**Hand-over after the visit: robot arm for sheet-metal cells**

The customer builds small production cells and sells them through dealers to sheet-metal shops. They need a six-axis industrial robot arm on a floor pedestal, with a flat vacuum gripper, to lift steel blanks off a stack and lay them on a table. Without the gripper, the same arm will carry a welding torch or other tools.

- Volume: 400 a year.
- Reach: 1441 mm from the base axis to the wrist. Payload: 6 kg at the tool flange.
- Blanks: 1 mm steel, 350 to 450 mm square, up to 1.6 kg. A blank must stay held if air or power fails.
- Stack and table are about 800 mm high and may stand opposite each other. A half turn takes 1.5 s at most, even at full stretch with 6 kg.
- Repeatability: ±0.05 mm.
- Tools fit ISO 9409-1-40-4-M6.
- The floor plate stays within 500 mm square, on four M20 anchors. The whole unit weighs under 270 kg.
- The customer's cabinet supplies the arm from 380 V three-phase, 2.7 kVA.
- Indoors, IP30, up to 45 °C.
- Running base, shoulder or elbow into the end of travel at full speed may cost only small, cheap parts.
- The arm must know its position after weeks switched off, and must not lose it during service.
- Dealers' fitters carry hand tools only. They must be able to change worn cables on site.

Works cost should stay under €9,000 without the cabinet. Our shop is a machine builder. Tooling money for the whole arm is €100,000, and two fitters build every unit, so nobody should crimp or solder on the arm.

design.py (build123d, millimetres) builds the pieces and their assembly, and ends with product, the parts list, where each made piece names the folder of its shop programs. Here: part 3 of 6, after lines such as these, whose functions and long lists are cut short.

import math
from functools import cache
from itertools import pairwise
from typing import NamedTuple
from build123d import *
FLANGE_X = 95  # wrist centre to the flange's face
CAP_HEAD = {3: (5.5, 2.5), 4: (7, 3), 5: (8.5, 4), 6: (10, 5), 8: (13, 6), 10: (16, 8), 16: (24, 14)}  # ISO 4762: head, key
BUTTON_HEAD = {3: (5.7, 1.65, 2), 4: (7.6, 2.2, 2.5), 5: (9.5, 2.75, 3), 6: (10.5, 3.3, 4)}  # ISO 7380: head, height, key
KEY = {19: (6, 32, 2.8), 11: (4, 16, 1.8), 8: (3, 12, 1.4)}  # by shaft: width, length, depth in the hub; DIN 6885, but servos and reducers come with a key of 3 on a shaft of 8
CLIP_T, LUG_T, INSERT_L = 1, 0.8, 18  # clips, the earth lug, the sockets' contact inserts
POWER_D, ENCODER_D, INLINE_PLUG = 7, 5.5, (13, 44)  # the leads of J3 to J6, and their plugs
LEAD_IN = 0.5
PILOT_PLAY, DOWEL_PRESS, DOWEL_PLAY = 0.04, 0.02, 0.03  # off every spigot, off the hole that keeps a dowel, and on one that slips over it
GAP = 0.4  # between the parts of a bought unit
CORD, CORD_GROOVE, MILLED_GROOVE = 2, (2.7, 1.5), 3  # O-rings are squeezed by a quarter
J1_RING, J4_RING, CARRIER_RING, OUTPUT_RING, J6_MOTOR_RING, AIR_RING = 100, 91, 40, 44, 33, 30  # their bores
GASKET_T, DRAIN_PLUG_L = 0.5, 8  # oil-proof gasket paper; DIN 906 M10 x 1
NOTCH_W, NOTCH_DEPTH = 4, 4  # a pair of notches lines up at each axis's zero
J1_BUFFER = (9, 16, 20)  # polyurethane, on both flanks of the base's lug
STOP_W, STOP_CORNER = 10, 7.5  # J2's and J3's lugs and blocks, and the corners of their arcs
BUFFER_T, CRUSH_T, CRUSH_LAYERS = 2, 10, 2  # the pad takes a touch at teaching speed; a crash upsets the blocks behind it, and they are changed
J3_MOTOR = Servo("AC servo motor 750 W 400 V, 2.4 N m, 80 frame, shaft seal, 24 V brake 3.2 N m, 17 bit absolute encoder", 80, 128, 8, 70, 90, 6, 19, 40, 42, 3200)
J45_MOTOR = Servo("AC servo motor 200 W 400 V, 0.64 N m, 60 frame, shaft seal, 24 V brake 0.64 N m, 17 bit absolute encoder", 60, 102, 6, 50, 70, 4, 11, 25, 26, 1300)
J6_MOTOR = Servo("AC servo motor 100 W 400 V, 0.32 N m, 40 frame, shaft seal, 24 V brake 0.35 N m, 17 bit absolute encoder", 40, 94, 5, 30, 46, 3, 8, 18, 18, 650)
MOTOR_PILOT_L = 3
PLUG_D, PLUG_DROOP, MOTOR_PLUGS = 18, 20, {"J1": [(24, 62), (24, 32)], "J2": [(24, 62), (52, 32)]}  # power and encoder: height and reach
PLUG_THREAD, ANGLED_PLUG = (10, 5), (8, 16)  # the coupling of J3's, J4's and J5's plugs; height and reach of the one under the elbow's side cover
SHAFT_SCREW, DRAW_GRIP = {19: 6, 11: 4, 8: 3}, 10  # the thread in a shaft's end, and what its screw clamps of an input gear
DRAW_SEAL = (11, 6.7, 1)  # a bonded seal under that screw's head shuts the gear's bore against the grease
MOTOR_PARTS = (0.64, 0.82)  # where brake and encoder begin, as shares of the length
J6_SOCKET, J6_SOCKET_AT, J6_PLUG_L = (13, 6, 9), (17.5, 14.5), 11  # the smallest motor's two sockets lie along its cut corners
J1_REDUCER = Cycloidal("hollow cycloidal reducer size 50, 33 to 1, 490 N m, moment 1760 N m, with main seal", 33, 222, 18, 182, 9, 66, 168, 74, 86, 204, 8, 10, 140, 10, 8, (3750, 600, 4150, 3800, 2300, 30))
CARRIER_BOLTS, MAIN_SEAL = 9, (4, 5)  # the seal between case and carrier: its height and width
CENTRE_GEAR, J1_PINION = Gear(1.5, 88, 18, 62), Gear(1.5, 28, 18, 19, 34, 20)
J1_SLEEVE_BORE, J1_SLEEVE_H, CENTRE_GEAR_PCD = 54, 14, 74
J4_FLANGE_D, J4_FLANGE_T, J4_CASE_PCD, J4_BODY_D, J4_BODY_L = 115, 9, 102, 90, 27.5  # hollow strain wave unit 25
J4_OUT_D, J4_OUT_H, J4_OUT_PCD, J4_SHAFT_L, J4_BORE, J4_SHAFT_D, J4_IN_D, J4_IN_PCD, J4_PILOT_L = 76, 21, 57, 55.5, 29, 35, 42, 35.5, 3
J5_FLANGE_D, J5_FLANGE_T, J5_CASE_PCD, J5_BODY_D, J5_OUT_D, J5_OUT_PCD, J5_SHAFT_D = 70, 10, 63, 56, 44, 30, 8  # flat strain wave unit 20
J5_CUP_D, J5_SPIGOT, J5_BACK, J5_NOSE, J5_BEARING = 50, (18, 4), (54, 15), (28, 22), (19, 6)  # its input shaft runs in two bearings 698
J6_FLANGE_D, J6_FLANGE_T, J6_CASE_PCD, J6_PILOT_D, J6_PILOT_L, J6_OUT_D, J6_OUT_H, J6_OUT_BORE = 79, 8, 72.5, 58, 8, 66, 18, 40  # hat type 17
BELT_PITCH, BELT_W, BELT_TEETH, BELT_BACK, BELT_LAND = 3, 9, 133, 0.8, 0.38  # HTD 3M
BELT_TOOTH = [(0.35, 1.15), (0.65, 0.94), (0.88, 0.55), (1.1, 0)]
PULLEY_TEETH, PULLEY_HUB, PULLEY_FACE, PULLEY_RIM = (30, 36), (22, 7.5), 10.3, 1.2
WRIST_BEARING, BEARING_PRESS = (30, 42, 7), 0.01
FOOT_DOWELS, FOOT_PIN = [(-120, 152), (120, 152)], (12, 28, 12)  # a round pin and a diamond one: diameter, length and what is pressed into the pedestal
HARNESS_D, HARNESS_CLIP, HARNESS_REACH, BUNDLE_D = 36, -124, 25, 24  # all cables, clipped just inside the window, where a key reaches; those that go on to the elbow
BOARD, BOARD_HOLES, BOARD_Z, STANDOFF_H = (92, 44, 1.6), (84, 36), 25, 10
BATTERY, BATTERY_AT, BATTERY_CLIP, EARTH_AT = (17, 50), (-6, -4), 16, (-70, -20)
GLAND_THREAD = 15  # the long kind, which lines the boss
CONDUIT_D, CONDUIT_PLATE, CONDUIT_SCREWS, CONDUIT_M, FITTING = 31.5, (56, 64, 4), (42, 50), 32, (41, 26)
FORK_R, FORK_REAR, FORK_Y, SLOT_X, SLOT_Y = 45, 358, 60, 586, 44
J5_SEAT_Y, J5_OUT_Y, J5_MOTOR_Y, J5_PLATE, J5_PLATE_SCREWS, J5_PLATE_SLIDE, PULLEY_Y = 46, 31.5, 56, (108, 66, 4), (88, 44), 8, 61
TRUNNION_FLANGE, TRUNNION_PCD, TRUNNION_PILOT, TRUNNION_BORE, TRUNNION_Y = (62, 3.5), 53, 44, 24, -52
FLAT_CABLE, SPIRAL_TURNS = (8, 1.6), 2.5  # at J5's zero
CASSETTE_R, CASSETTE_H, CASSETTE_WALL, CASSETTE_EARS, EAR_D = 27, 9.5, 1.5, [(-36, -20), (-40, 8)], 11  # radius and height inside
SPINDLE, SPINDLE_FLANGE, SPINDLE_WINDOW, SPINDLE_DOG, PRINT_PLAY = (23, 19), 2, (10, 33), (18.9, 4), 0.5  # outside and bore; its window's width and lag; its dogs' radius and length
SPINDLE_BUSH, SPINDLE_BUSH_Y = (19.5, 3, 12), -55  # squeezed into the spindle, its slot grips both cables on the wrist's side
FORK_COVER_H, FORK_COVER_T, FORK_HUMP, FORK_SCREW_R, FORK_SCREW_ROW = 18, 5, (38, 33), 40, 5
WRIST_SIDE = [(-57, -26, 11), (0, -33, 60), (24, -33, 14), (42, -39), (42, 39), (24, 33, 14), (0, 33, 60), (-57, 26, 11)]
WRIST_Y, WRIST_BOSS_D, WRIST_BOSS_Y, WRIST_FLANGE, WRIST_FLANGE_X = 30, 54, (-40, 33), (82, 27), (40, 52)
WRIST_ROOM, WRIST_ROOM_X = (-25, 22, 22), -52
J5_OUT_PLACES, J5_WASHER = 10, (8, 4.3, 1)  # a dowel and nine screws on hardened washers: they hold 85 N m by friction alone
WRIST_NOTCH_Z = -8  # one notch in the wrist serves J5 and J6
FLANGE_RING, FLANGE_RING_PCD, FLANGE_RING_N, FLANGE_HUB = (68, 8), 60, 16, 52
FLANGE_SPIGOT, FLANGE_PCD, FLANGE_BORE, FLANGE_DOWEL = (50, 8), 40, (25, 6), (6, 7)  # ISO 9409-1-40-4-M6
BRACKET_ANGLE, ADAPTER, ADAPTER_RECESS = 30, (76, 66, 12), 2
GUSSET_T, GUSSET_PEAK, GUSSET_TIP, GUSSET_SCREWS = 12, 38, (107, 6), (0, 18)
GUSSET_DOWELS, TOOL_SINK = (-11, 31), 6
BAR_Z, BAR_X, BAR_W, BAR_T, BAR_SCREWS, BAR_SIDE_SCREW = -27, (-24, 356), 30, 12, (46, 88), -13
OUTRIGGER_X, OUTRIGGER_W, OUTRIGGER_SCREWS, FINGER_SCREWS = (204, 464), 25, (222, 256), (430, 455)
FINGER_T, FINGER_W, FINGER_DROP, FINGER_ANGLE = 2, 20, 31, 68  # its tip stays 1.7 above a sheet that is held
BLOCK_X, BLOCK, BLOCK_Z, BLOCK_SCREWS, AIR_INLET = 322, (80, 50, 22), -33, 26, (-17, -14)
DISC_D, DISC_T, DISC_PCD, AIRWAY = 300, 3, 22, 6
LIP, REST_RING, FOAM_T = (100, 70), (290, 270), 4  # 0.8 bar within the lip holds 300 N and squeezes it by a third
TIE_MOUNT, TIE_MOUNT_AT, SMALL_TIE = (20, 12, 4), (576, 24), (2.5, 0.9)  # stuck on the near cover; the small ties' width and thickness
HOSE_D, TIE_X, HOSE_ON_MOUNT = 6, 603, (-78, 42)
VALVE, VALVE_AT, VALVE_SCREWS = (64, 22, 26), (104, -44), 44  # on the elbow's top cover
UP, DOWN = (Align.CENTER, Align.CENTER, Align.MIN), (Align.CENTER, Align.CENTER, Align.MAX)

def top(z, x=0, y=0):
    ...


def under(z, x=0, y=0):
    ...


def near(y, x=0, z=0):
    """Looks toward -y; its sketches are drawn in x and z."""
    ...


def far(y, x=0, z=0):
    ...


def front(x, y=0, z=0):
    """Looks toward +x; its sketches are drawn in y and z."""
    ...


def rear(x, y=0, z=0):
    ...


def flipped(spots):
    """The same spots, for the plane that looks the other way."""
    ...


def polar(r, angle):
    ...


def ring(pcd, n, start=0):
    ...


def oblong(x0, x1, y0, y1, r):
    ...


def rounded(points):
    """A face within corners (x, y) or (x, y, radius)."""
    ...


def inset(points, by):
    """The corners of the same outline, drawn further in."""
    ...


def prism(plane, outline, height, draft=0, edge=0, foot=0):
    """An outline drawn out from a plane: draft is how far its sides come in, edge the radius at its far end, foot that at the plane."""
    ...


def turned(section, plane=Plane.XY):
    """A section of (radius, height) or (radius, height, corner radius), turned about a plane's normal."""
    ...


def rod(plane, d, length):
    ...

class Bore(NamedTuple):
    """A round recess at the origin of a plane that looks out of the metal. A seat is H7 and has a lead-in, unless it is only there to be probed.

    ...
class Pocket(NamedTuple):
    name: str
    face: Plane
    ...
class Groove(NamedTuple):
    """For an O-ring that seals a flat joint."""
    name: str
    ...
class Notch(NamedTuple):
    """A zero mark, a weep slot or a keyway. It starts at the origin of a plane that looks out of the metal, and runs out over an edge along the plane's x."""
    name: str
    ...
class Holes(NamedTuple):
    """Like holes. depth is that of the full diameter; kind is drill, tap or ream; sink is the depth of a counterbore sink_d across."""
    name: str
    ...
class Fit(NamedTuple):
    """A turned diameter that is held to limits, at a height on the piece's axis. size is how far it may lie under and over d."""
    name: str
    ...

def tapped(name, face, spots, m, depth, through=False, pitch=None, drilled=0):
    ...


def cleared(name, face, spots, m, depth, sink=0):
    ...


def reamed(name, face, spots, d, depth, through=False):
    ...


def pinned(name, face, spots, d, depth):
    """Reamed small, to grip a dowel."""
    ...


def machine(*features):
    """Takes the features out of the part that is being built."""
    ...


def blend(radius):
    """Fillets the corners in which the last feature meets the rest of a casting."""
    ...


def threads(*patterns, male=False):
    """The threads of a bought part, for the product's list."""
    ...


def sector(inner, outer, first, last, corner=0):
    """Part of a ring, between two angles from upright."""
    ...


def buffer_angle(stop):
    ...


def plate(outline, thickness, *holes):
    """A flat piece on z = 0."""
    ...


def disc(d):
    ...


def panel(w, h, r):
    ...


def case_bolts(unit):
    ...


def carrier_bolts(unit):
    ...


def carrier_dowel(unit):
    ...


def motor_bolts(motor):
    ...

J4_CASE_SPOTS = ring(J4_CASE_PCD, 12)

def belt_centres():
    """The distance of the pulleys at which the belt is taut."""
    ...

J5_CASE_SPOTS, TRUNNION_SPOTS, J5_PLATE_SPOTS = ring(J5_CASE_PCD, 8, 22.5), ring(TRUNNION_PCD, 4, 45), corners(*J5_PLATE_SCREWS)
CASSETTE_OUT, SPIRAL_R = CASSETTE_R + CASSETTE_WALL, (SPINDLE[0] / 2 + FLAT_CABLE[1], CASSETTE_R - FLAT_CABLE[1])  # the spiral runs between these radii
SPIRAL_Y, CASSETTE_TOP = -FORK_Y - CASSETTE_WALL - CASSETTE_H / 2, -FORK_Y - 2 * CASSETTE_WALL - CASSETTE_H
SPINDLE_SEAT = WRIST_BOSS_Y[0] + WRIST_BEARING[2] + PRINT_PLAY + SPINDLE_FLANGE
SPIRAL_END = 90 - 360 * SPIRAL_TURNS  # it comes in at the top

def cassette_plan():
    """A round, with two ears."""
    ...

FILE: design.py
def make_cassette_floor():
    t = CASSETTE_WALL
    return plate(cassette_plan(), t, Bore("spindle", top(t), TRUNNION_BORE, t), cleared("screws", top(t), CASSETTE_EARS, 4, t))


def make_cassette():
    t, height = CASSETTE_WALL, CASSETTE_H + CASSETTE_WALL
    with BuildPart() as cassette:
        extrude(cassette_plan(), 2 * t, dir=(0, 0, 1))
        Cylinder(CASSETTE_OUT, height, align=UP)
        fillet(cassette.faces().sort_by(Axis.Z)[-1].edges(), 1)
        machine(Bore("room", under(0), 2 * CASSETTE_R, CASSETTE_H), Bore("spindle", top(height), TRUNNION_BORE, t), cleared("screws", top(2 * t), CASSETTE_EARS, 4, 2 * t))
        add(prism(top(0), oblong(-CASSETTE_OUT, -4, SPIRAL_R[1] - 2, CASSETTE_OUT + 2, 0.5), CASSETTE_H), mode=Mode.SUBTRACT)  # the cables leave on a tangent
    return cassette.part


def make_cassette_spindle():
    """Its flange lies behind the wrist's bearing, and two dogs turn it with the wrist."""
    (d, bore), length, rim = SPINDLE, SPINDLE_SEAT - CASSETTE_TOP, (WRIST_BEARING[1] - PRINT_PLAY) / 2
    with BuildPart() as spindle:
        revolve(Plane.XZ * rounded([(bore / 2, 0, 1.5), (rim, 0), (rim, SPINDLE_FLANGE), (d / 2, SPINDLE_FLANGE), (d / 2, length, 0.5), (bore / 2, length)]), Axis.Z)
        with PolarLocations(SPINDLE_DOG[0], 2):
            Cylinder((NOTCH_W - PRINT_PLAY) / 2, SPINDLE_DOG[1] - PRINT_PLAY, align=DOWN)
        with Locations(Pos(0, 0, length) * Rot(0, 0, SPIRAL_END - SPINDLE_WINDOW[1])):
            Box(d, SPINDLE_WINDOW[0], CASSETTE_H + CASSETTE_WALL, align=(Align.MIN, Align.CENTER, Align.MAX), mode=Mode.SUBTRACT)
    return spindle.part


def make_spindle_bush():
    d, slot, t = SPINDLE_BUSH
    with BuildPart() as bush:
        with BuildSketch():
            Circle(d / 2)
            with Locations((-FLAT_CABLE[0] / 2, 0)):
                Rectangle(d, slot, align=(Align.MIN, Align.CENTER), mode=Mode.SUBTRACT)
        extrude(amount=t)
    return bush.part


# ================================================================ wrist and flange
(J5_DOWEL, *J5_OUT_SPOTS), J6_CASE_SPOTS = ring(J5_OUT_PCD, J5_OUT_PLACES), ring(J6_CASE_PCD, 8, 22.5)
J5_HEAD_Y = WRIST_ROOM[1] + 4.5

WRIST_CUTS = {
    "near": [Bore("bearing's seat", near(WRIST_BOSS_Y[0]), WRIST_BEARING[1], SPINDLE_SEAT - WRIST_BOSS_Y[0], seat=True),
             Bore("cable's way", near(SPINDLE_SEAT), WRIST_BEARING[1] - 3, WRIST_ROOM[0] - SPINDLE_SEAT + 1.5),
             *[Notch("spindle's dog", Plane((side * SPINDLE_DOG[0], SPINDLE_SEAT, 0), (-side, 0, 0), (0, -1, 0)), 3, SPINDLE_DOG[1]) for side in (1, -1)],
             Bore("J5 output's spigot", near(WRIST_ROOM[1]), J5_SPIGOT[0], J5_OUT_Y - WRIST_ROOM[1], seat=True),  # bored in line with the bearing's seat
             *[Bore("screw's head", near(WRIST_ROOM[1], *spot), J5_WASHER[0] + 0.5, J5_HEAD_Y - WRIST_ROOM[1]) for spot in J5_OUT_SPOTS]],
    "far": [Bore("J5 output's face", far(WRIST_BOSS_Y[1]), J5_OUT_D + 2, WRIST_BOSS_Y[1] - J5_OUT_Y), cleared("J5 output", far(J5_OUT_Y), J5_OUT_SPOTS, 4, J5_OUT_Y - J5_HEAD_Y),
            reamed("J5 output's dowel", far(J5_OUT_Y), [J5_DOWEL], 6 - DOWEL_PRESS, J5_OUT_Y - WRIST_ROOM[1], through=True)],
    "front": [Bore("J6 reducer's seat", front(WRIST_FLANGE_X[1]), J6_PILOT_D, J6_PILOT_L + 0.5, seat=True), tapped("J6 reducer", front(WRIST_FLANGE_X[1]), J6_CASE_SPOTS, 3, 7),
              Notch("J5 and J6 zero", Plane((WRIST_FLANGE_X[1], -WRIST_FLANGE[0] / 2, WRIST_NOTCH_Z), (0, -1, 0), (1, 0, 0)), 4, WRIST_FLANGE_X[1] - WRIST_FLANGE_X[0])]}


@cache
def wrist_casting():
    (side, corner), (back, face), (y0, y1, half) = WRIST_FLANGE, WRIST_FLANGE_X, WRIST_ROOM
    with BuildPart() as wrist:
        add(prism(near(WRIST_Y), WRIST_SIDE, 2 * WRIST_Y))
        fillet([e for e in wrist.edges() if abs(abs(e.center().Y) - WRIST_Y) < 1e-6 and e.center().X < WRIST_SIDE[3][0] - 1], 4)
        add(prism(front(face), oblong(-side / 2, side / 2, -side / 2, side / 2, corner), back - face, edge=2))
        blend(2)
        add(rod(far(WRIST_BOSS_Y[0]), WRIST_BOSS_D, WRIST_BOSS_Y[1] - WRIST_BOSS_Y[0]))
        blend(2)
        add(prism(front(WRIST_ROOM_X), oblong(y0, y1, -half, half, 4), face - WRIST_ROOM_X, foot=3), mode=Mode.SUBTRACT)
    return wrist.part


def make_wrist_body():
    with BuildPart() as wrist:
        add(wrist_casting())
        for side in WRIST_CUTS.values():
            machine(*side)
    return wrist.part


FLANGE_L = FLANGE_X - WRIST_FLANGE_X[1] - J6_OUT_H
FLANGE_RING_TOP = FLANGE_RING[1] - FLANGE_L
TOOL_SPIGOT_D = FLANGE_SPIGOT[0] - PILOT_PLAY / 2  # the middle of h8
FLANGE_SECTION = [(0, -FLANGE_L - 2), (J6_OUT_BORE / 2 - LEAD_IN, -FLANGE_L - 2), ((J6_OUT_BORE - PILOT_PLAY) / 2, -FLANGE_L - 2 + LEAD_IN), ((J6_OUT_BORE - PILOT_PLAY) / 2, -FLANGE_L), (FLANGE_RING[0] / 2, -FLANGE_L),
                  (FLANGE_RING[0] / 2, FLANGE_RING_TOP - LEAD_IN), (FLANGE_RING[0] / 2 - LEAD_IN, FLANGE_RING_TOP), (FLANGE_HUB / 2, FLANGE_RING_TOP), (FLANGE_HUB / 2, -FLANGE_SPIGOT[1]),
                  (TOOL_SPIGOT_D / 2, -FLANGE_SPIGOT[1]), (TOOL_SPIGOT_D / 2, -LEAD_IN), (FLANGE_SPIGOT[0] / 2 - LEAD_IN, 0),
                  (FLANGE_BORE[0] / 2 + LEAD_IN, 0), (FLANGE_BORE[0] / 2, -LEAD_IN), (FLANGE_BORE[0] / 2, -FLANGE_BORE[1]), (0, -FLANGE_BORE[1])]
FLANGE_RING_SPOTS, TOOL_SPOTS, TOOL_DOWEL = ring(FLANGE_RING_PCD, FLANGE_RING_N), ring(FLANGE_PCD, 4, 45), [(-FLANGE_PCD / 2, 0)]
FLANGE_CUTS = [tapped("tool", top(0), TOOL_SPOTS, 6, 12), reamed("tool's dowel", top(0), TOOL_DOWEL, *FLANGE_DOWEL), cleared("reducer's output", top(FLANGE_RING_TOP), FLANGE_RING_SPOTS, 3, FLANGE_RING[1]),
               Holes("J6 zero", top(FLANGE_RING_TOP), [polar(FLANGE_RING[0] / 2, 90 + 180 / FLANGE_RING_N)], NOTCH_W, FLANGE_RING[1])]
FLANGE_FITS = [Fit("reducer's pilot", -FLANGE_L - 1, J6_OUT_BORE - PILOT_PLAY, (-0.015, 0.015)), Fit("tool's spigot, 50 h8", -FLANGE_SPIGOT[1] / 2, TOOL_SPIGOT_D, (-0.019, 0.02)),
               Fit("tool's recess, 25 H7", -FLANGE_BORE[1] / 2, FLANGE_BORE[0], (0, 0.021))]


def make_tool_flange():
    with BuildPart() as flange:
        revolve(Plane.XZ * rounded(FLANGE_SECTION), Axis.Z)
        machine(*FLANGE_CUTS)
    return flange.part


# ================================================================ gripper
ADAPTER_T = ADAPTER[2] - ADAPTER_RECESS
GUSSET_SPOTS, GUSSET_PINS = [(s, 0) for s in GUSSET_SCREWS], [(s, 0) for s in GUSSET_DOWELS]
ADAPTER_CUTS = {"flange": [Bore("flange's spigot", top(ADAPTER[2]), FLANGE_SPIGOT[0], ADAPTER_RECESS, seat=True), reamed("flange's dowel", top(ADAPTER_T), TOOL_DOWEL, FLANGE_DOWEL[0], ADAPTER_T, through=True),
                           cleared("gusset", top(ADAPTER_T), GUSSET_SPOTS, 5, ADAPTER_T, sink=5.5)],
                "gusset": [cleared("flange", under(0), TOOL_SPOTS, 6, ADAPTER_T, sink=TOOL_SINK), reamed("gusset's dowels", under(0), GUSSET_PINS, 5 + DOWEL_PLAY, ADAPTER[2], through=True)]}
ADAPTER_PLACE = Rot(0, -BRACKET_ANGLE, 0) * Pos(0, 0, -ADAPTER_T)  # in the gripper's frame


def make_adapter_plate():
    return plate(panel(*ADAPTER[:2], 3), ADAPTER[2], *ADAPTER_CUTS["flange"], *ADAPTER_CUTS["gusset"])


def on_adapter(s):
    point = (ADAPTER_PLACE * Pos(s, 0, 0)).position
    return point.X, point.Z


GUSSET_OUTLINE = [(on_adapter(-30)[0], BAR_Z), (GUSSET_TIP[0], BAR_Z), (GUSSET_TIP[0], BAR_Z + GUSSET_TIP[1], 4), on_adapter(GUSSET_PEAK), on_adapter(-30)]
GUSSET_CUTS = {"adapter": [tapped("adapter plate", Plane(ADAPTER_PLACE), GUSSET_SPOTS, 5, 13), pinned("adapter's dowels", Plane(ADAPTER_PLACE), GUSSET_PINS, 5, 7)],
               "jig": [tapped("bar", under(BAR_Z), [(x, 0) for x in BAR_SCREWS], 5, 9.5)]}


def make_gusset():
    with BuildPart() as gusset:
        add(prism(near(GUSSET_T / 2), GUSSET_OUTLINE, GUSSET_T))
        machine(*GUSSET_CUTS["adapter"], *GUSSET_CUTS["jig"])
    return gusset.part


BLOCK_SPOTS = [(BLOCK_X + side * BLOCK_SCREWS, 0) for side in (-1, 1)]
BAR_HOLES = [cleared("gusset and block", top(BAR_T), [(x, 0) for x in BAR_SCREWS], 5, BAR_T), tapped("outrigger and block", top(BAR_T), [(x, 0) for x in OUTRIGGER_SCREWS] + BLOCK_SPOTS, 5, BAR_T, through=True),
             tapped("side screw", near(-BAR_W / 2), [(BAR_SIDE_SCREW, BAR_T / 2)], 4, 10)]
OUTRIGGER_HOLES = [cleared("bar and finger", top(BAR_T), [(x, 0) for x in OUTRIGGER_SCREWS + FINGER_SCREWS], 5, BAR_T)]


def flat_bar(span, width, *holes):
    with BuildPart() as bar:
        with Locations((span[0], 0, 0)):
            Box(span[1] - span[0], width, BAR_T, align=(Align.MIN, Align.CENTER, Align.MIN))
        machine(*holes)
    return bar.part


def make_gripper_bar():
    return flat_bar(BAR_X, BAR_W, *BAR_HOLES)


def make_outrigger():
    return flat_bar(OUTRIGGER_X, OUTRIGGER_W, *OUTRIGGER_HOLES)


FINGER_X = (FINGER_SCREWS[0] - 9, FINGER_SCREWS[1] + 7)  # the flat leg, up to the bend


def make_edge_finger():
    t, a = FINGER_T, math.radians(FINGER_ANGLE)
    with BuildPart() as finger:
        with BuildSketch(near(FINGER_W / 2)):
            with BuildLine():
                leg = Line((FINGER_X[0], t / 2), (FINGER_X[1], t / 2))
                bend = JernArc(leg @ 1, (1, 0), 1.5 * t, -FINGER_ANGLE)
                Line(bend @ 1, bend @ 1 + Vector(math.cos(a), -math.sin(a)) * FINGER_DROP)
            trace(line_width=t)
        extrude(amount=FINGER_W)
        machine(cleared("screws", top(t), [(x, 0) for x in FINGER_SCREWS], 5, t))
    return finger.part


BLOCK_GROOVE = BLOCK_Z - (BAR_Z - BAR_T)
DISC_SPOTS = ring(DISC_PCD, 4, 45)
AIR_Z, AIR_FACE = AIR_INLET[1], rear(-BLOCK[0] / 2, *AIR_INLET)
BLOCK_CUTS = {"upper": [Pocket("bar's groove", top(0), panel(BLOCK[0] + 24, BAR_W + 0.2, 8), BLOCK_GROOVE)],
              "under": [cleared("bar", under(-BLOCK[2]), [(x - BLOCK_X, 0) for x, _ in BLOCK_SPOTS], 5, BLOCK[2] - BLOCK_GROOVE, sink=5.5),
                        tapped("suction plate", under(-BLOCK[2]), DISC_SPOTS, 4, 9), Holes("airway", under(-BLOCK[2]), [(0, 0)], AIRWAY, BLOCK[2] + AIR_Z + 2, through=False),
                        Groove("O-ring", under(-BLOCK[2]), AIR_RING)],
              "jig": [tapped("air inlet", AIR_FACE, [(0, 0)], 10, 7, pitch=1), Holes("airway", AIR_FACE, [(0, 0)], AIRWAY, BLOCK[0] / 2 + 2, through=False),
                      tapped("cross drilling", near(-BLOCK[1] / 2, 0, AIR_Z), [(0, 0)], 5, 8, drilled=BLOCK[1] / 2)]}


def make_vacuum_block():
    with BuildPart() as block:
        Box(*BLOCK, align=DOWN)
        for side in BLOCK_CUTS.values():
            machine(*side)
    return block.part


def make_suction_plate():
    return plate(disc(DISC_D), DISC_T, cleared("block", top(DISC_T), DISC_SPOTS, 4, DISC_T), Bore("airway", top(DISC_T), AIRWAY, DISC_T))


def make_suction_lip():
    return plate(disc(LIP[0]), FOAM_T, Bore("opening", top(FOAM_T), LIP[1], FOAM_T))


def make_rest_ring():  # steadies the sheet's rim
    return plate(disc(REST_RING[0]), FOAM_T, Bore("opening", top(FOAM_T), REST_RING[1], FOAM_T))


# ================================================================ bought parts
@cache
def make_screw(head, m, length):
    """ISO 4762 cap screw or ISO 7380 button head screw."""
    d, h, key = (CAP_HEAD[m][0], m, CAP_HEAD[m][1]) if head == "ISO4762" else BUTTON_HEAD[m]
    crown = [(d / 2, 0.9 * h), (0.45 * d, h)] if head == "ISO4762" else [(d / 2, 0.2 * h), (0.4 * d, 0.7 * h), (0.62 * key, h)]
    with BuildPart() as screw:
        revolve(Plane.XZ * rounded([(0, -length), (m / 2 - 0.4, -length), (m / 2, 0.4 - length), (m / 2, 0), (d / 2, 0), *crown, (0, h)]), Axis.Z)
        with BuildSketch(top(h)):
            RegularPolygon(key / 2, 6, major_radius=False)
        extrude(amount=-0.55 * h, mode=Mode.SUBTRACT)
    return screw.part


@cache
def make_set_screw(m, length):
    with BuildPart() as screw:
        Cylinder(m / 2, length, align=DOWN)
        with BuildSketch():
            RegularPolygon(m / 4, 6, major_radius=False)
        extrude(amount=-m / 2, mode=Mode.SUBTRACT)
    return screw.part


def make_lock_nut():  # ISO 7040 M5
    with BuildPart() as nut:
        with BuildSketch():
            RegularPolygon(4, 6, major_radius=False)
            Circle(2.5, mode=Mode.SUBTRACT)
        extrude(amount=4.7)
        add(turned([(2.5, 4.7), (3.75, 4.7), (3.2, 6.2), (2.5, 6.2)]))
    return nut.part


def make_washer(outer, bore, height):
    return plate(disc(outer), height, Bore("bore", top(height), bore, height))


def make_dowel(d, length):
    with BuildPart() as pin:
        Cylinder(d / 2, length, align=UP)
        chamfer(pin.edges().filter_by(GeomType.CIRCLE), d / 12)
    return pin.part


def make_diamond_pin():
    """Its head bears only toward +y and -y, so that the distance from the round pin may vary."""
    d, length, shank = FOOT_PIN
    with BuildPart() as pin:
        add(make_dowel(d, length))
        with BuildSketch(top(shank)):
            Circle(d)
            Polygon((0.35 * d, 0), (0, 0.75 * d), (-0.35 * d, 0), (0, -0.75 * d), mode=Mode.SUBTRACT)
        extrude(amount=length, mode=Mode.SUBTRACT)
    return pin.part


def make_j1_buffer():
    with BuildPart() as pad:
        Box(*J1_BUFFER)
    return pad.part


def make_buffer(stop):
    """A pad on the end of the crush blocks."""
    with BuildPart() as pad:
        extrude(sector(stop.radius - STOP_W / 2, stop.radius + STOP_W / 2, stop.block, stop.block + buffer_angle(stop)), CRUSH_LAYERS * CRUSH_T)
    return pad.part


def o_ring_bore(unit):
    return unit.pilot_d + 1


def make_o_ring(bore):
    with BuildPart() as cord:
        Torus((bore + CORD) / 2, CORD / 2)
    return cord.part


def make_lip_seal(d, outer, w):
    r, h = d / 2, (outer - d) / 2
    case = [(0.93, 0), (1, 0.1), (1, 0.9), (0.93, 1), (0.76, 1), (0.72, 0.95), (0.72, 0.28)]
    lip = [(0.3, 0.28), (0.25, 0.42), (0.3, 0.56), (0.3, 0.76), (0.36, 0.8), (0.36, 0.88), (0.3, 0.95), (0.23, 0.95), (0, 0.72), (0.205, 0.28), (0.22, 0)]
    with BuildPart() as seal:
        revolve(Plane.XZ * rounded([(r + a * h, b * w) for a, b in case] + [(r + a * w, b * w) for a, b in lip]), Axis.Z)
    return seal.part


def make_bearing_ring(outer):
    d, od, w = WRIST_BEARING
    pitch, ball = (d + od) / 4, (od - d) / 4
    r0, r1 = (pitch + 0.3 * ball, od / 2) if outer else (d / 2, pitch - 0.3 * ball)
    with BuildPart() as race:
        with BuildSketch(Plane.XZ):
            with Locations(((r0 + r1) / 2, w / 2)):
                Rectangle(r1 - r0, w)
            with Locations((pitch, w / 2)):
                Circle(0.52 * ball, mode=Mode.SUBTRACT)
        revolve(axis=Axis.Z)
    return race.part


def make_bearing_balls():
    d, od, w = WRIST_BEARING
    pitch, ball = (d + od) / 4, (od - d) / 4
    with BuildPart() as balls:
        add(turned(oblong(pitch - 0.5, pitch + 0.5, w / 2 - 0.6, w / 2 + 1.8, 0.1)))
        with Locations((0, 0, w / 2)), PolarLocations(pitch, 16):
            Sphere(ball / 2)
    return balls.part


# ---------------------------------------------------------------- servo motors: the flange's face on z = 0, the shaft up, the plugs toward +x
def motor_shell(motor, start, end):
    """A length of the eight-sided body, whose cut corners let a key reach the flange's screws."""
    with BuildSketch(top(-start)) as section:
        Rectangle(motor.frame, motor.frame)
        Rectangle(*[motor.pcd - CAP_HEAD[motor.m][0] - 2] * 2, rotation=45, mode=Mode.INTERSECT)
    return Solid.extrude(section.sketch.face(), (0, 0, start - end))


def motor_rooms(motor):
    """Where the brake and the encoder begin, and the diameter of the stator."""
    return MOTOR_PARTS[0] * motor.length, MOTOR_PARTS[1] * motor.length, 0.86 * motor.frame


def socket_height(motor):
    return motor.frame / 6


def corner_sockets():
    """The faces of the J6 motor's power and encoder sockets. They look toward its flange, and their x runs along the cut corner."""
    (u, v), encoder = J6_SOCKET_AT, motor_rooms(J6_MOTOR)[1]
    return [Plane((u, -v, J6_SOCKET[2] - encoder), (1, 1, 0), (0, 0, 1)), Plane((u, v, -encoder), (-1, 1, 0), (0, 0, 1))]


def corner_socket(face):
    w, h, length = J6_SOCKET
    with BuildSketch(face) as socket:
        SlotOverall(w, h)
        Rectangle(w - h, 1.5 * h, align=(Align.CENTER, Align.MIN))  # down to the body
    return Solid.extrude(socket.sketch.face(), (0, 0, -length))


def make_corner_plug():
    with BuildPart() as plug:
        with BuildSketch():
            SlotOverall(*J6_SOCKET[:2])
        extrude(amount=J6_PLUG_L)
        chamfer(plug.faces().sort_by(Axis.Z)[-1].edges(), 1)
    return plug.part


def make_motor_case(motor):
    brake, _, stator = motor_rooms(motor)
    with BuildPart() as case:
        add(prism(top(-motor.flange), oblong(-motor.frame / 2, motor.frame / 2, -motor.frame / 2, motor.frame / 2, motor.frame / 9), motor.flange))
        add(motor_shell(motor, motor.flange, brake))
        Cylinder((motor.pilot - PILOT_PLAY) / 2, MOTOR_PILOT_L, align=UP)
        if motor is not J6_MOTOR:
            with Locations((motor.frame / 2, 0, motor.frame / 6 - brake)):  # power and brake socket
                Box(2 * socket_height(motor), motor.frame / 4, motor.frame / 4)
            machine(*socket_thread(motor, 0))
        machine(Bore("stator", under(-brake), stator, brake - motor.flange - 2), Bore("shaft", top(MOTOR_PILOT_L), motor.shaft + 2 + 2 * GAP, motor.length),
                cleared("screws", top(0), motor_bolts(motor), motor.m, motor.flange))
    return case.part


def make_motor_stator(motor):
    brake, _, stator = motor_rooms(motor)
    a, b, r, heads = -motor.flange - 4, 2 - brake, motor.rotor / 2 + GAP, motor.frame / 10
    with BuildPart() as winding:
        revolve(Plane.XZ * rounded([(r, a - heads), (r + 2, a - heads), (r + 2, a, 1), (stator / 2 - 2, a, 1), (stator / 2 - 2, a - heads), (stator / 2, a - heads),
                                    (stator / 2, b + heads), (stator / 2 - 2, b + heads), (stator / 2 - 2, b, 1), (r + 2, b, 1), (r + 2, b + heads), (r, b + heads)]), Axis.Z)
    return winding.part


def key_middle(motor):
    return motor.shaft_l - KEY[motor.shaft][1] / 2 - 2


def shaft_thread(motor):
    m = SHAFT_SCREW[motor.shaft]
    return tapped("shaft's end", top(motor.shaft_l), [(0, 0)], m, 2 * m + 2, through=True)


def make_motor_rotor(motor):
    brake, encoder, _ = motor_rooms(motor)
    r, journal, heads = motor.shaft / 2 - 0.01, motor.shaft / 2 + 1, motor.frame / 10
    a, b, end = -motor.flange - 4 - heads, 2 - brake + heads, -encoder - 6
    with BuildPart() as rotor:
        revolve(Plane.XZ * rounded([(0, motor.shaft_l), (r - 0.5, motor.shaft_l), (r, motor.shaft_l - 0.5), (r, MOTOR_PILOT_L), (journal, MOTOR_PILOT_L), (journal, a), (motor.rotor / 2, a),
                                    (motor.rotor / 2, b), (journal, b), (journal, end), (0, end)]), Axis.Z)
        with Locations((key_seat(motor.shaft), 0, key_middle(motor))):
            add(make_key(motor.shaft), mode=Mode.SUBTRACT)
        machine(shaft_thread(motor))
    return rotor.part


def key_seat(shaft):
    width, _, depth = KEY[shaft]
    return shaft / 2 + depth - 0.3 - width


@cache
def make_key(shaft):
    width, length, _ = KEY[shaft]
    with BuildPart() as key:
        with BuildSketch(front(0)):
            SlotOverall(length, width, rotation=90)
        extrude(amount=width)
    return key.part


def make_motor_brake(motor):
    brake, encoder, _ = motor_rooms(motor)
    with BuildPart() as magnet:
        add(motor_shell(motor, brake, encoder))
        if motor is J6_MOTOR:
            add(corner_socket(corner_sockets()[0]))
        machine(Bore("shaft", top(-brake), motor.shaft + 2 + 2 * GAP, encoder - brake))
    return magnet.part


def make_motor_encoder(motor):
    _, encoder, _ = motor_rooms(motor)
    with BuildPart() as cap:
        add(turned([(0, -encoder), (0.4 * motor.frame, -encoder), (0.39 * motor.frame, -motor.length, 3), (0, -motor.length)]))
        if motor is J6_MOTOR:
            add(corner_socket(corner_sockets()[1]))
        else:
            with Locations((0.3 * motor.frame, 0, -(encoder + motor.length) / 2)):  # encoder socket
                Box(0.2 * motor.frame + socket_height(motor), motor.frame / 4, 0.7 * (motor.length - encoder), align=(Align.MIN, Align.CENTER, Align.CENTER))
            machine(*socket_thread(motor, 1))
        machine(Bore("shaft", top(-encoder), motor.shaft + 2 + 2 * GAP, 6 + GAP))
    return cap.part


def motor_sockets(motor):
    """The faces of the power socket and of the encoder socket."""
    brake, encoder, _ = motor_rooms(motor)
    return [front(motor.frame / 2 + socket_height(motor), 0, z) for z in (motor.frame / 6 - brake, -(encoder + motor.length) / 2)]


def socket_thread(motor, k):
    """Takes the coupling of a small plug, in the power (0) or the encoder (1) socket."""
    return [tapped("plug", motor_sockets(motor)[k], [(0, 0)], PLUG_THREAD[0], PLUG_THREAD[1] + 1, through=True, pitch=1)] if motor in (J3_MOTOR, J45_MOTOR) else []


def plug_outlet(height):
    return Plane((0, 0, height), z_dir=(polar(1, PLUG_DROOP)[0], 0, polar(1, PLUG_DROOP)[1]))


def make_motor_plug(height, reach):
    with BuildPart() as plug:
        Cylinder(PLUG_D / 2 + 2, height - 10, align=UP)
        add(rod(top(0), PLUG_D - 2, height))
        add(turned([(0, -PLUG_D / 2), (PLUG_D / 2, -PLUG_D / 2, 3), (PLUG_D / 2, reach - 8), (PLUG_D / 2 - 2, reach), (0, reach)], plug_outlet(height)))
    return plug.part


# ---------------------------------------------------------------- cycloidal reducers: the flange's seat on z = 0, the carrier's face up; lobes and pins aren't drawn
def cycloidal_levels(unit):
    """From the back: the input gears, the rear carrier plate, the two discs and the front plate."""
    back, face = 2 - unit.pilot_l, unit.case_h - MAIN_SEAL[1] - unit.carrier_d / 12
    return [back + share * (face - back) for share in (0, 0.18, 0.45, 1)]


def crank_size(unit):
    """Radius of the three cranks' circle, and the diameter of a crank."""
    width = (unit.carrier_d - unit.centre_d) / 2
    return unit.centre_d / 2 + width / 2 - 2, 0.36 * width


def carrier_threads(unit):
    return tapped("carrier", top(unit.carrier_h), carrier_bolts(unit), unit.carrier_m, 2 * unit.carrier_m - 2, through=True)


def race_sections(unit):
    """The two angular contact bearings, as the corners of their sections."""
    _, rear_plate, discs, front_plate = cycloidal_levels(unit)
    r = unit.carrier_d / 2
    return [(r - 5, r + GAP, rear_plate + 1, discs - 1), (r - 5, r + GAP, front_plate + 1, unit.case_h - MAIN_SEAL[1] - 1)]


def make_cycloidal_case(unit):
    bore, groove, (wide, deep) = unit.carrier_d / 2 + GAP, (o_ring_bore(unit) + CORD) / 2, CORD_GROOVE
    pilot, collar = (unit.pilot_d - PILOT_PLAY) / 2, unit.pilot_d / 2
    with BuildPart() as case:
        revolve(Plane.XZ * rounded([(bore, -unit.pilot_l), (pilot - 1, -unit.pilot_l), (pilot, 1 - unit.pilot_l), (pilot, 0), (groove - wide / 2, 0), (groove - wide / 2, deep), (groove + wide / 2, deep),
                                    (groove + wide / 2, 0), (unit.flange_d / 2, 0), (unit.flange_d / 2, unit.flange_t), (collar, unit.flange_t), (collar, unit.case_h), (bore, unit.case_h)]), Axis.Z)
        machine(cleared("case", top(unit.flange_t), case_bolts(unit), unit.case_m, unit.flange_t), Bore("main seal", top(unit.case_h), unit.carrier_d + 2 * MAIN_SEAL[0], MAIN_SEAL[1]))
    return case.part


def make_main_seal(unit):
    """Its lip presses on the carrier."""
    return make_lip_seal(unit.carrier_d - 0.3, unit.carrier_d + 2 * MAIN_SEAL[0], MAIN_SEAL[1])


def make_cycloidal_bearings(unit):
    with BuildPart() as races:
        for r0, r1, z0, z1 in race_sections(unit):
            add(turned(oblong(r0, r1, z0, z1, 0.5)))
    return races.part


def make_cycloidal_carrier(unit):
    _, rear_plate, discs, front_plate = cycloidal_levels(unit)
    circle, crank = crank_size(unit)
    r, bore = (unit.carrier_d - PILOT_PLAY) / 2, unit.centre_d / 2 + GAP
    with BuildPart() as carrier:
        add(turned([(bore, front_plate), (r, front_plate), (r, unit.carrier_h - LEAD_IN), (r - LEAD_IN, unit.carrier_h), (bore, unit.carrier_h)]))
        add(turned([(bore, rear_plate), (r, rear_plate), (r, discs), (bore, discs)]))
        with Locations((0, 0, discs)), PolarLocations(circle, 3, 60):  # posts
            Cylinder(0.7 * crank, front_plate - discs, align=UP)
        for r0, r1, z0, z1 in race_sections(unit):
            add(turned([(r0 - GAP, z0 - GAP), (r1, z0 - GAP), (r1, z1 + GAP), (r0 - GAP, z1 + GAP)]), mode=Mode.SUBTRACT)
        machine(Holes("cranks", under(rear_plate), ring(2 * circle, 3), crank, front_plate - rear_plate + 2), carrier_threads(unit))
        with BuildSketch(top(unit.carrier_h)), Locations(*carrier_dowel(unit)):  # the spigot centres it; the dowel only keys it
            SlotOverall(unit.dowel + 0.6, unit.dowel + DOWEL_PLAY)
        extrude(amount=-10, mode=Mode.SUBTRACT)
    return carrier.part


def make_cycloidal_discs(unit):
    """Both discs, on their three cranks with the cranks' spur gears."""
    gears, rear_plate, discs, front_plate = cycloidal_levels(unit)
    circle, crank = crank_size(unit)
    thick = (front_plate - discs) / 2 - 1.5 * GAP
    with BuildPart() as works:
        with BuildSketch(top(discs + GAP), top(front_plate - GAP - thick)):
            Circle(unit.carrier_d / 2 - 0.5)
            Circle(unit.centre_d / 2 + 2, mode=Mode.SUBTRACT)
            with PolarLocations(circle, 3, 60):
                Circle(0.7 * crank + 2, mode=Mode.SUBTRACT)
        extrude(amount=thick)
        with Locations((0, 0, gears)), PolarLocations(circle, 3):
            Cylinder(crank / 2, front_plate + 2 - gears, align=UP)
            Cylinder(circle - unit.centre_d / 2 - GAP, rear_plate - gears - GAP, align=UP)
    return works.part


def make_input_gear(unit, motor, reach):
    """Comes with the reducer, bored and keyed for the motor, whose face lies reach behind the flange's seat."""
    start, end, (width, _, depth) = MOTOR_PILOT_L + 1 - reach, unit.carrier_h - 4, KEY[motor.shaft]
    r, tip = unit.centre_d / 2, motor.shaft_l - reach
    with BuildPart() as gear:
        revolve(Plane.XZ * rounded([(motor.shaft / 2, start), (r - 0.8, start), (r, start + 2), (r, end), (0, end), (0, tip), (motor.shaft / 2, tip)]), Axis.Z)
        machine(cleared("draw screw", top(end), [(0, 0)], SHAFT_SCREW[motor.shaft], end - tip, sink=end - tip - DRAW_GRIP)._replace(sink_d=DRAW_SEAL[0] + 1))
        with Locations((0, 0, start)):
            Box(motor.shaft / 2 + depth, width, tip - start, align=(Align.MIN, Align.CENTER, Align.MIN), mode=Mode.SUBTRACT)
    return gear.part


J1_SLEEVE_THREADS = tapped("centre gear", under(-J1_SLEEVE_H), ring(CENTRE_GEAR_PCD, 6), 4, 9)


def make_j1_input_sleeve():
    r, spigot = J1_REDUCER.centre_d / 2, (CENTRE_GEAR.bore - PILOT_PLAY) / 2
    _, _, discs, front_plate = cycloidal_levels(J1_REDUCER)
    with BuildPart() as sleeve:
        revolve(Plane.XZ * rounded([(J1_SLEEVE_BORE / 2, -J1_SLEEVE_H - 4), (spigot, -J1_SLEEVE_H - 4), (spigot, -J1_SLEEVE_H), (r, -J1_SLEEVE_H), (r, J1_REDUCER.carrier_h - 8), (J1_SLEEVE_BORE / 2, J1_REDUCER.carrier_h - 8)]), Axis.Z)
        add(turned(oblong(r - 1, r + 1.5, discs + GAP, front_plate - GAP, 0.2)))
        machine(J1_SLEEVE_THREADS)
    return sleeve.part


# ---------------------------------------------------------------- strain wave units: the flange's seat on z = 0; teeth and rollers aren't drawn
J4_OUT_THREADS = tapped("hub", top(J4_OUT_H), ring(J4_OUT_PCD, 12), 4, 6, through=True)
J4_OUT_GROOVE, J4_CASE_GROOVE = Groove("hub's O-ring", top(J4_OUT_H), OUTPUT_RING), Groove("gear case's O-ring", under(0), J4_RING)
J4_IN_Z = J4_OUT_H + 1 - J4_SHAFT_L
J4_IN_THREADS = tapped("gear", under(J4_IN_Z), ring(J4_IN_PCD, 6), 3, 5, through=True)


def make_j4_reducer_housing():
    r, shaft, out = J4_BODY_D / 2, J4_SHAFT_D / 2 + GAP, J4_OUT_D / 2 + GAP
    with BuildPart() as case:
        revolve(Plane.XZ * rounded([(shaft, -J4_BODY_L), (r - 0.8, -J4_BODY_L), (r - PILOT_PLAY / 2, 0.8 - J4_BODY_L), (r - PILOT_PLAY / 2, 0), (J4_FLANGE_D / 2, 0), (J4_FLANGE_D / 2, J4_FLANGE_T),
                                    (r, J4_FLANGE_T), (r, J4_OUT_H - J4_PILOT_L - 1), (out, J4_OUT_H - J4_PILOT_L - 1), (out, 2), (shaft, 2)]), Axis.Z)
        machine(cleared("screws", top(J4_FLANGE_T), J4_CASE_SPOTS, 4, J4_FLANGE_T), J4_CASE_GROOVE)
    return case.part


def make_j4_reducer_output():
    with BuildPart() as output:
        add(turned(oblong(J4_SHAFT_D / 2 + GAP, J4_OUT_D / 2, 2 + GAP, J4_OUT_H, 0.5)))
        machine(J4_OUT_THREADS, J4_OUT_GROOVE)
    return output.part


def make_j4_reducer_input():
    with BuildPart() as shaft:
        revolve(Plane.XZ * rounded([(J4_BORE / 2, J4_IN_Z), (J4_IN_D / 2, J4_IN_Z), (J4_IN_D / 2, -J4_BODY_L - GAP), (J4_SHAFT_D / 2, -J4_BODY_L - GAP), (J4_SHAFT_D / 2, J4_OUT_H + 1), (J4_BORE / 2, J4_OUT_H + 1)]), Axis.Z)
        machine(J4_IN_THREADS)
    return shaft.part


J5_OUT_H = J5_SEAT_Y - J5_OUT_Y
J5_OUT_THREADS = tapped("wrist", top(J5_OUT_H), J5_OUT_SPOTS, 4, 8, through=True)
PULLEY_L = PULLEY_HUB[1] + PULLEY_FACE + 2 * PULLEY_RIM
J5_SHAFT_END = J5_SEAT_Y - PULLEY_Y - PULLEY_HUB[1] - PULLEY_L  # this pulley's hub points outward, so that the belt runs close to the bearings
J5_KEY_AT = (key_seat(J5_SHAFT_D), 0, J5_SHAFT_END + KEY[J5_SHAFT_D][1] / 2 + 0.5)
J5_CUP_Z = (2 - J5_FLANGE_T, 4)


def make_j5_reducer_housing():
    r, out, cup, bearing = (J5_BODY_D - PILOT_PLAY) / 2, J5_OUT_D / 2 + GAP, J5_CUP_D / 2 + GAP, J5_BEARING[0] / 2
    with BuildPart() as case:
        revolve(Plane.XZ * rounded([(bearing, -J5_NOSE[1]), (J5_NOSE[0] / 2, -J5_NOSE[1]), (J5_NOSE[0] / 2, -J5_BACK[1]), (J5_BACK[0] / 2, -J5_BACK[1]), (J5_BACK[0] / 2, -J5_FLANGE_T),
                                    (J5_FLANGE_D / 2, -J5_FLANGE_T), (J5_FLANGE_D / 2, 0), (r, 0), (r, J5_OUT_H - 3), (r - LEAD_IN, J5_OUT_H - 2.5), (out, J5_OUT_H - 2.5),
                                    (out, J5_CUP_Z[1]), (cup, J5_CUP_Z[1]), (cup, J5_CUP_Z[0]), (bearing, J5_CUP_Z[0])]), Axis.Z)
        machine(cleared("screws", top(0), J5_CASE_SPOTS, 3, J5_FLANGE_T))
    return case.part


def make_j5_input_bearings():
    d, w = J5_BEARING
    with BuildPart() as races:
        for z in (-J5_NOSE[1], w + 1 - J5_NOSE[1]):
            add(turned(oblong((J5_SHAFT_D + PILOT_PLAY) / 2, d / 2, z, z + w, 0.3)))
    return races.part


def make_j5_reducer_output():
    r, cup, spigot, tip, (mouth, foot) = J5_OUT_D / 2, J5_CUP_D / 2, (J5_SPIGOT[0] - BEARING_PRESS) / 2, J5_OUT_H + J5_SPIGOT[1], J5_CUP_Z
    with BuildPart() as output:
        revolve(Plane.XZ * rounded([(0, tip), (spigot - LEAD_IN, tip), (spigot, tip - LEAD_IN), (spigot, J5_OUT_H), (r, J5_OUT_H), (r, foot - GAP), (cup, foot - GAP), (cup, mouth + GAP),
                                    (cup - 1, mouth + GAP), (cup - 1, foot - 2), (0, foot - 2)]), Axis.Z)
        machine(J5_OUT_THREADS)
        with BuildSketch(top(J5_OUT_H)), Locations(J5_DOWEL):  # the spigot centres it; the dowel only keys it
            SlotOverall(6.6, 6 + DOWEL_PLAY)
        extrude(amount=-8, mode=Mode.SUBTRACT)
    return output.part


def make_j5_reducer_input():
    r, back = J5_CUP_D / 2 - 1 - GAP, J5_CUP_Z[0] + GAP
    with BuildPart() as generator:
        revolve(Plane.XZ * rounded([(0, J5_SHAFT_END), (J5_SHAFT_D / 2, J5_SHAFT_END), (J5_SHAFT_D / 2, back), (r, back), (r, 0), (0, 0)]), Axis.Z)
        with Locations(J5_KEY_AT):
            add(make_key(J5_SHAFT_D), mode=Mode.SUBTRACT)
    return generator.part


J6_OUT_THREADS = tapped("flange", top(J6_OUT_H), FLANGE_RING_SPOTS, 3, 7, through=True)
J6_MOTOR_THREADS = tapped("motor", under(-J6_PILOT_L), motor_bolts(J6_MOTOR), J6_MOTOR.m, 6, through=True)
J6_OUT_GROOVE, J6_MOTOR_GROOVE = Groove("flange's O-ring", top(J6_OUT_H), OUTPUT_RING), Groove("motor's O-ring", under(-J6_PILOT_L), J6_MOTOR_RING)
J6_CUP_R, J6_DRAW_GRIP = 21.5, 2

def make_j6_reducer_housing():
    r = (J6_PILOT_D - PILOT_PLAY) / 2
    with BuildPart() as case:
        revolve(Plane.XZ * rounded([(J6_MOTOR.pilot / 2, -J6_PILOT_L), (r - LEAD_IN, -J6_PILOT_L), (r, LEAD_IN - J6_PILOT_L), (r, 0), (J6_FLANGE_D / 2, 0), (J6_FLANGE_D / 2, J6_FLANGE_T),
                                    (J6_CUP_R + GAP, J6_FLANGE_T), (J6_CUP_R + GAP, -1), (J6_MOTOR.pilot / 2, -1)]), Axis.Z)
        machine(cleared("screws", top(J6_FLANGE_T), J6_CASE_SPOTS, 3, J6_FLANGE_T), J6_MOTOR_THREADS, J6_MOTOR_GROOVE)
    return case.part


def make_j6_reducer_output():
    bore = J6_OUT_BORE / 2
    with BuildPart() as hat:
        revolve(Plane.XZ * rounded([(J6_CUP_R - 1, GAP - 1), (J6_CUP_R, GAP - 1), (J6_CUP_R, J6_FLANGE_T + GAP), (J6_OUT_D / 2, J6_FLANGE_T + GAP), (J6_OUT_D / 2, J6_OUT_H), (bore, J6_OUT_H),
                                    (bore, J6_OUT_H - 4), (J6_CUP_R - 1, J6_OUT_H - 4)]), Axis.Z)
        machine(J6_OUT_THREADS, J6_OUT_GROOVE)
    return hat.part


def make_j6_reducer_input():
    r, bore, (width, _, depth) = J6_CUP_R - 1 - GAP, J6_MOTOR.shaft / 2, KEY[J6_MOTOR.shaft]
    tip = J6_MOTOR.shaft_l - J6_PILOT_L
    with BuildPart() as generator:
        revolve(Plane.XZ * rounded([(bore, GAP - 1), (r, GAP - 1), (r, 6), (8, 6), (8, tip + J6_DRAW_GRIP), (1.7, tip + J6_DRAW_GRIP), (1.7, tip), (bore, tip)]), Axis.Z)
        with Locations((0, 0, tip)):
            Box(bore + depth, width, J6_MOTOR.shaft_l, align=(Align.MIN, Align.CENTER, Align.MAX), mode=Mode.SUBTRACT)
    return generator.part


# ---------------------------------------------------------------- J5's belt drive
def pulley_threads(bore):
    return tapped("set screw", front(PULLEY_HUB[0] / 2, 0, PULLEY_HUB[1] / 2), [(0, 0)], 3, (PULLEY_HUB[0] - bore) / 2, through=True)


def make_pulley(teeth, bore):
    r, hub = teeth * BELT_PITCH / (2 * math.pi) - BELT_LAND, PULLEY_HUB[1]
    with BuildPart() as pulley:
        with BuildSketch(top(hub + PULLEY_RIM)):
            Circle(r)
            with PolarLocations(r, teeth):
                Rectangle(2.6, 2, mode=Mode.SUBTRACT)
        extrude(amount=PULLEY_FACE)
        with Locations((0, 0, hub), (0, 0, PULLEY_L - PULLEY_RIM)):
            Cylinder(r + 2, PULLEY_RIM, align=UP)
        Cylinder(PULLEY_HUB[0] / 2, hub, align=UP)
        machine(Bore("bore", top(PULLEY_L), bore, PULLEY_L), pulley_threads(bore))
        Box(bore / 2 + KEY[bore][2], KEY[bore][0], PULLEY_L, align=(Align.MIN, Align.CENTER, Align.MIN), mode=Mode.SUBTRACT)
    return pulley.part


def belt_run():
    """The pulleys' pitch radii, and the slope and length of the belt's straight runs."""
    (r1, r2), c = (n * BELT_PITCH / (2 * math.pi) for n in PULLEY_TEETH), belt_centres()
    a = math.asin((r1 - r2) / c)
    return r1, r2, a, c * math.cos(a)


def pulley_phases():
    """The angles at which the pulleys' grooves take the belt's teeth."""
    r1, r2, a, run = belt_run()
    return [90 - math.degrees(a - BELT_PITCH / 2 / r1), 90 - math.degrees(a + (BELT_PITCH / 2 - run) / r2)]


def make_timing_belt():
    """Round the motor's pulley at the origin and the reducer's on +x."""
    (r1, r2, a, run), c = belt_run(), belt_centres()

    def point(s, h):
        if s < run:
            return (r1 + h) * math.sin(a) + s * math.cos(a), (r1 + h) * math.cos(a) - s * math.sin(a)
        if (s := s - run) < r2 * (math.pi - 2 * a):
            return c + (r2 + h) * math.sin(a + s / r2), (r2 + h) * math.cos(a + s / r2)
        if (s := s - r2 * (math.pi - 2 * a)) < run:
            return c + (r2 + h) * math.sin(a) - s * math.cos(a), -(r2 + h) * math.cos(a) - s * math.sin(a)
        return (r1 + h) * math.sin(a - (s - run) / r1), -(r1 + h) * math.cos(a - (s - run) / r1)
    tooth = [(-u, h) for u, h in BELT_TOOTH[::-1]] + BELT_TOOTH
    teeth = [point((k + 0.5) * BELT_PITCH + u, -BELT_LAND - h) for k in range(BELT_TEETH) for u, h in tooth]
    one, two = point(0, BELT_BACK), point(run, BELT_BACK)
    with BuildPart() as belt:
        with BuildLine() as back:
            Line(one, two)
            ThreePointArc(two, (c + r2 + BELT_BACK, 0), *flipped([two]))
            Line(*flipped([two, one]))
            ThreePointArc(*flipped([one]), (-r1 - BELT_BACK, 0), one)
        extrude(Face(back.wire(), [Wire.make_polygon(teeth)]), BELT_W, dir=(0, 0, 1))
    return belt.part


# ---------------------------------------------------------------- fittings: the seat on z = 0, the thread down
def stud(m, length, pitch):
    return threads(tapped("stud", top(0), [(0, 0)], m, length, pitch=pitch), male=True)


def fitting(m, length, flats, height, above, bore=0):
    """A thread, a hexagon."""
    with BuildPart() as part:
        Cylinder(m / 2, length, align=DOWN)
        with BuildSketch():
            RegularPolygon(flats / 2, 6, major_radius=False)
        extrude(amount=height)
        add(turned([(0, height), *above, (0, above[-1][1])]))
        if bore:
            machine(Bore("bore", top(above[-1][1]), bore, above[-1][1] + length))
    return part.part


def make_grease_nipple():  # DIN 71412 A, M10 x 1
    return fitting(10, 5.5, 11, 3, [(3, 3), (2.45, 4.4), (2.45, 5.8), (3.25, 6.8), (3.25, 7.9), (1.6, 10.5)])


def make_vent_plug():
    return fitting(10, 8, 14, 9, [(5, 9), (5, 13), (4, 14)])


def make_relief_plug():
    return fitting(10, 7, 11, 4, [(4.5, 4), (4.5, 7), (3.5, 8)])


def make_drain_plug():
    with BuildPart() as plug:
        Cylinder(5, DRAIN_PLUG_L, align=DOWN)
        with BuildSketch():
            RegularPolygon(2.5, 6, major_radius=False)
        extrude(amount=-4, mode=Mode.SUBTRACT)
    return plug.part


def make_air_union():
    return fitting(10, 14, 12, 5, [(5.5, 5), (5.5, 8)], bore=HOSE_D)


def make_push_in_fitting():
    return fitting(10, 6, 12, 5, [(6, 5), (6, 13), (5, 13), (5, 15)], bore=HOSE_D)


def make_gland():
    return fitting(16, GLAND_THREAD, 22, 8, [(13, 8), (13, 20), (9, 25)], bore=8)


def make_blind_plug():
    return fitting(25, 8, 29, 3, [(16, 3), (16, 11), (14, 13)])


def make_conduit_fitting():
    d, h = FITTING
    with BuildPart() as body:
        add(fitting(CONDUIT_M, 9, d - 5, 7, [(d / 2, 7), (d / 2, h - 8), (d / 2 - 1.5, h - 7), (d / 2 - 1.5, h - 2), (d / 2 - 3, h)], bore=BUNDLE_D))
        machine(Bore("way, up to the cables' clamp", under(-9), CONDUIT_M - 4, h + 4))
    return body.part


def make_standoff():
    with BuildPart() as post:
        add(fitting(3, 6, 5.5, STANDOFF_H - 0.5, [(2.6, STANDOFF_H - 0.5), (2.6, STANDOFF_H)]))
        machine(STANDOFF_THREAD)
    return post.part


STANDOFF_THREAD = tapped("board", top(STANDOFF_H), [(0, 0)], 3, 6, through=True)


def make_eye_bolt():  # DIN 580 M8
    with BuildPart() as bolt:
        add(turned([(0, -13), (4, -13), (4, 0), (10, 0), (10, 2.7), (2.5, 6), (0, 6)]))
        with Locations(near(0, 0, 18)):
            Torus(14, 4)
    return bolt.part


def make_p_clip(d, reach, m):
    """Its tab lies on z = 0 with the screw at the origin; the loop is reach along +x, and runs along y."""
    t, w = CLIP_T, 12
    with BuildPart() as clip:
        with BuildSketch(near(w / 2)):
            with Locations((reach, d / 2 + t)):
                Circle(d / 2 + t)
            with Locations((-m, 0)):
                Rectangle(reach + m, 2 * t, align=(Align.MIN, Align.MIN))
            with Locations((reach, d / 2 + t)):
                Circle(d / 2, mode=Mode.SUBTRACT)
        extrude(amount=w)
        machine(cleared("screw", top(2 * t), [(0, 0)], m, 2 * t))
    return clip.part


def make_earth_lug():
    with BuildPart() as lug:
        with BuildSketch():
            Circle(4)
            Rectangle(4, 12, align=(Align.CENTER, Align.MIN))
            Circle(2.15, mode=Mode.SUBTRACT)
        extrude(amount=LUG_T)
        add(rod(far(6, 0, 2.1), 4, 6))
    return lug.part


def make_end_bush(bore):
    """Its collar lies on a tube's end at z = 0, and gives the cables a round mouth. It is slit, and springs open over them."""
    r, wall = bore / 2 + 0.04, 1.5
    with BuildPart() as bush:
        revolve(Plane.XZ * rounded([(r - wall, -14), (r - 0.5, -14), (r, -12), (r, 0), (r + 3, 0), (r + 3, 3, 1), (r - wall, 3, 3)]), Axis.Z)
        Box(bore, 0.5, 40, align=(Align.MIN, Align.CENTER, Align.CENTER), mode=Mode.SUBTRACT)
    return bush.part


def plug_side():
    """From the cable's end to the coupling."""
    d, length = INLINE_PLUG
    return [(0, length / 2), (d / 2 - 2, length / 2), (d / 2 - 0.5, length / 2 - 6), (d / 2 - 0.5, 8), (d / 2, 8)]


def make_inline_plug():
    """Plug and socket, mated."""
    with BuildPart() as pair:
        revolve(Plane.XZ * rounded(plug_side() + flipped(plug_side()[::-1])), Axis.Z)
    return pair.part


def make_straight_plug():
    with BuildPart() as plug:
        revolve(Plane.XZ * rounded([*plug_side(), (INLINE_PLUG[0] / 2, 0), (0, 0)]), Axis.Z)
        Cylinder(PLUG_THREAD[0] / 2, PLUG_THREAD[1], align=DOWN)
    return plug.part


def make_angled_plug():
    """Its lead leaves toward +y."""
    d, (height, reach) = INLINE_PLUG[0], ANGLED_PLUG
    with BuildPart() as plug:
        add(turned([(0, 0), (d / 2, 0), (d / 2, height + d / 2 - 1, 3), (0, height + d / 2 - 1)]))
        add(rod(far(0, 0, height), d - 4, reach))
        Cylinder(PLUG_THREAD[0] / 2, PLUG_THREAD[1], align=DOWN)
    return plug.part


def make_battery():
    with BuildPart() as cell:
        Cylinder(BATTERY[0] / 2, BATTERY[1])
        fillet(cell.edges().filter_by(GeomType.CIRCLE), 1)
    return cell.part


def make_hose_coupler():
    with BuildPart() as coupler:
        revolve(Plane.XZ * rounded([(HOSE_D / 2, -15), (5.5, -15), (6.5, -4), (5, -2), (5, 2), (6.5, 4), (5.5, 15), (HOSE_D / 2, 15)]), Axis.Z)
    return coupler.part


def make_cable_tie():
    """Round the near cheek, its cover and the hose."""
    y, edge = -FORK_Y - FORK_COVER_H, -FORK_Y - FORK_COVER_T
    loop = [(-SLOT_Y, -FORK_R), (edge, -FORK_R), (y, -FORK_HUMP[1]), (y, FORK_HUMP[1]), (edge - 4, FORK_R + HOSE_D), (edge + 4, FORK_R + HOSE_D + 1), (-SLOT_Y, FORK_R)]
    with BuildPart() as tie:
        add(prism(front(0), inset(loop, -1), 3.6))
        add(prism(front(0), loop, 3.6), mode=Mode.SUBTRACT)
    return tie.part


def make_hose_tie():
    """Through the mount's slot and round the hose."""
    (w, t), (y, z), face = SMALL_TIE, HOSE_ON_MOUNT, -FORK_Y - FORK_COVER_H
    slot, back, r = face - 0.6 * TIE_MOUNT[2], face - TIE_MOUNT[2], HOSE_D / 2
    low, high = (TIE_MOUNT_AT[1] + side * TIE_MOUNT[1] / 2 for side in (-1, 1))
    loop = [(slot, low), (slot, high + 1), (y + r, z - 1), (y + r, z + r), (y - r, z + r), (back, high), (back, low)]
    with BuildPart() as tie:
        add(prism(front(-w / 2), inset(loop, -t), w))
        add(prism(front(-w / 2), loop, w), mode=Mode.SUBTRACT)
    return tie.part


def make_conduit_tie():
    w, t = SMALL_TIE
    with BuildPart() as tie:
        Cylinder(CONDUIT_D / 2 + t, w)
        with Locations((CONDUIT_D / 2, 0, 0)):  # its head
            Box(5, 4, w + 2, align=(Align.MIN, Align.CENTER, Align.CENTER))
        Cylinder(CONDUIT_D / 2, w + 2, mode=Mode.SUBTRACT)
    return tie.part


def make_tie_mount():
    length, width, height = TIE_MOUNT
    with BuildPart() as mount:
        Box(length, width, height / 3, align=UP)
        Box(length / 2, width, height, align=UP)
        with Locations((0, 0, height / 3)):
            Box(length / 4, width, height / 3, align=UP, mode=Mode.SUBTRACT)
    return mount.part


def valve_ports():
    """Air for the ejector, vacuum, and air for blowing off."""
    return [front(VALVE[0] / 2, 0, VALVE[2] / 2), *[near(-VALVE[1] / 2, x, VALVE[2] / 2) for x in (13, -13)]]
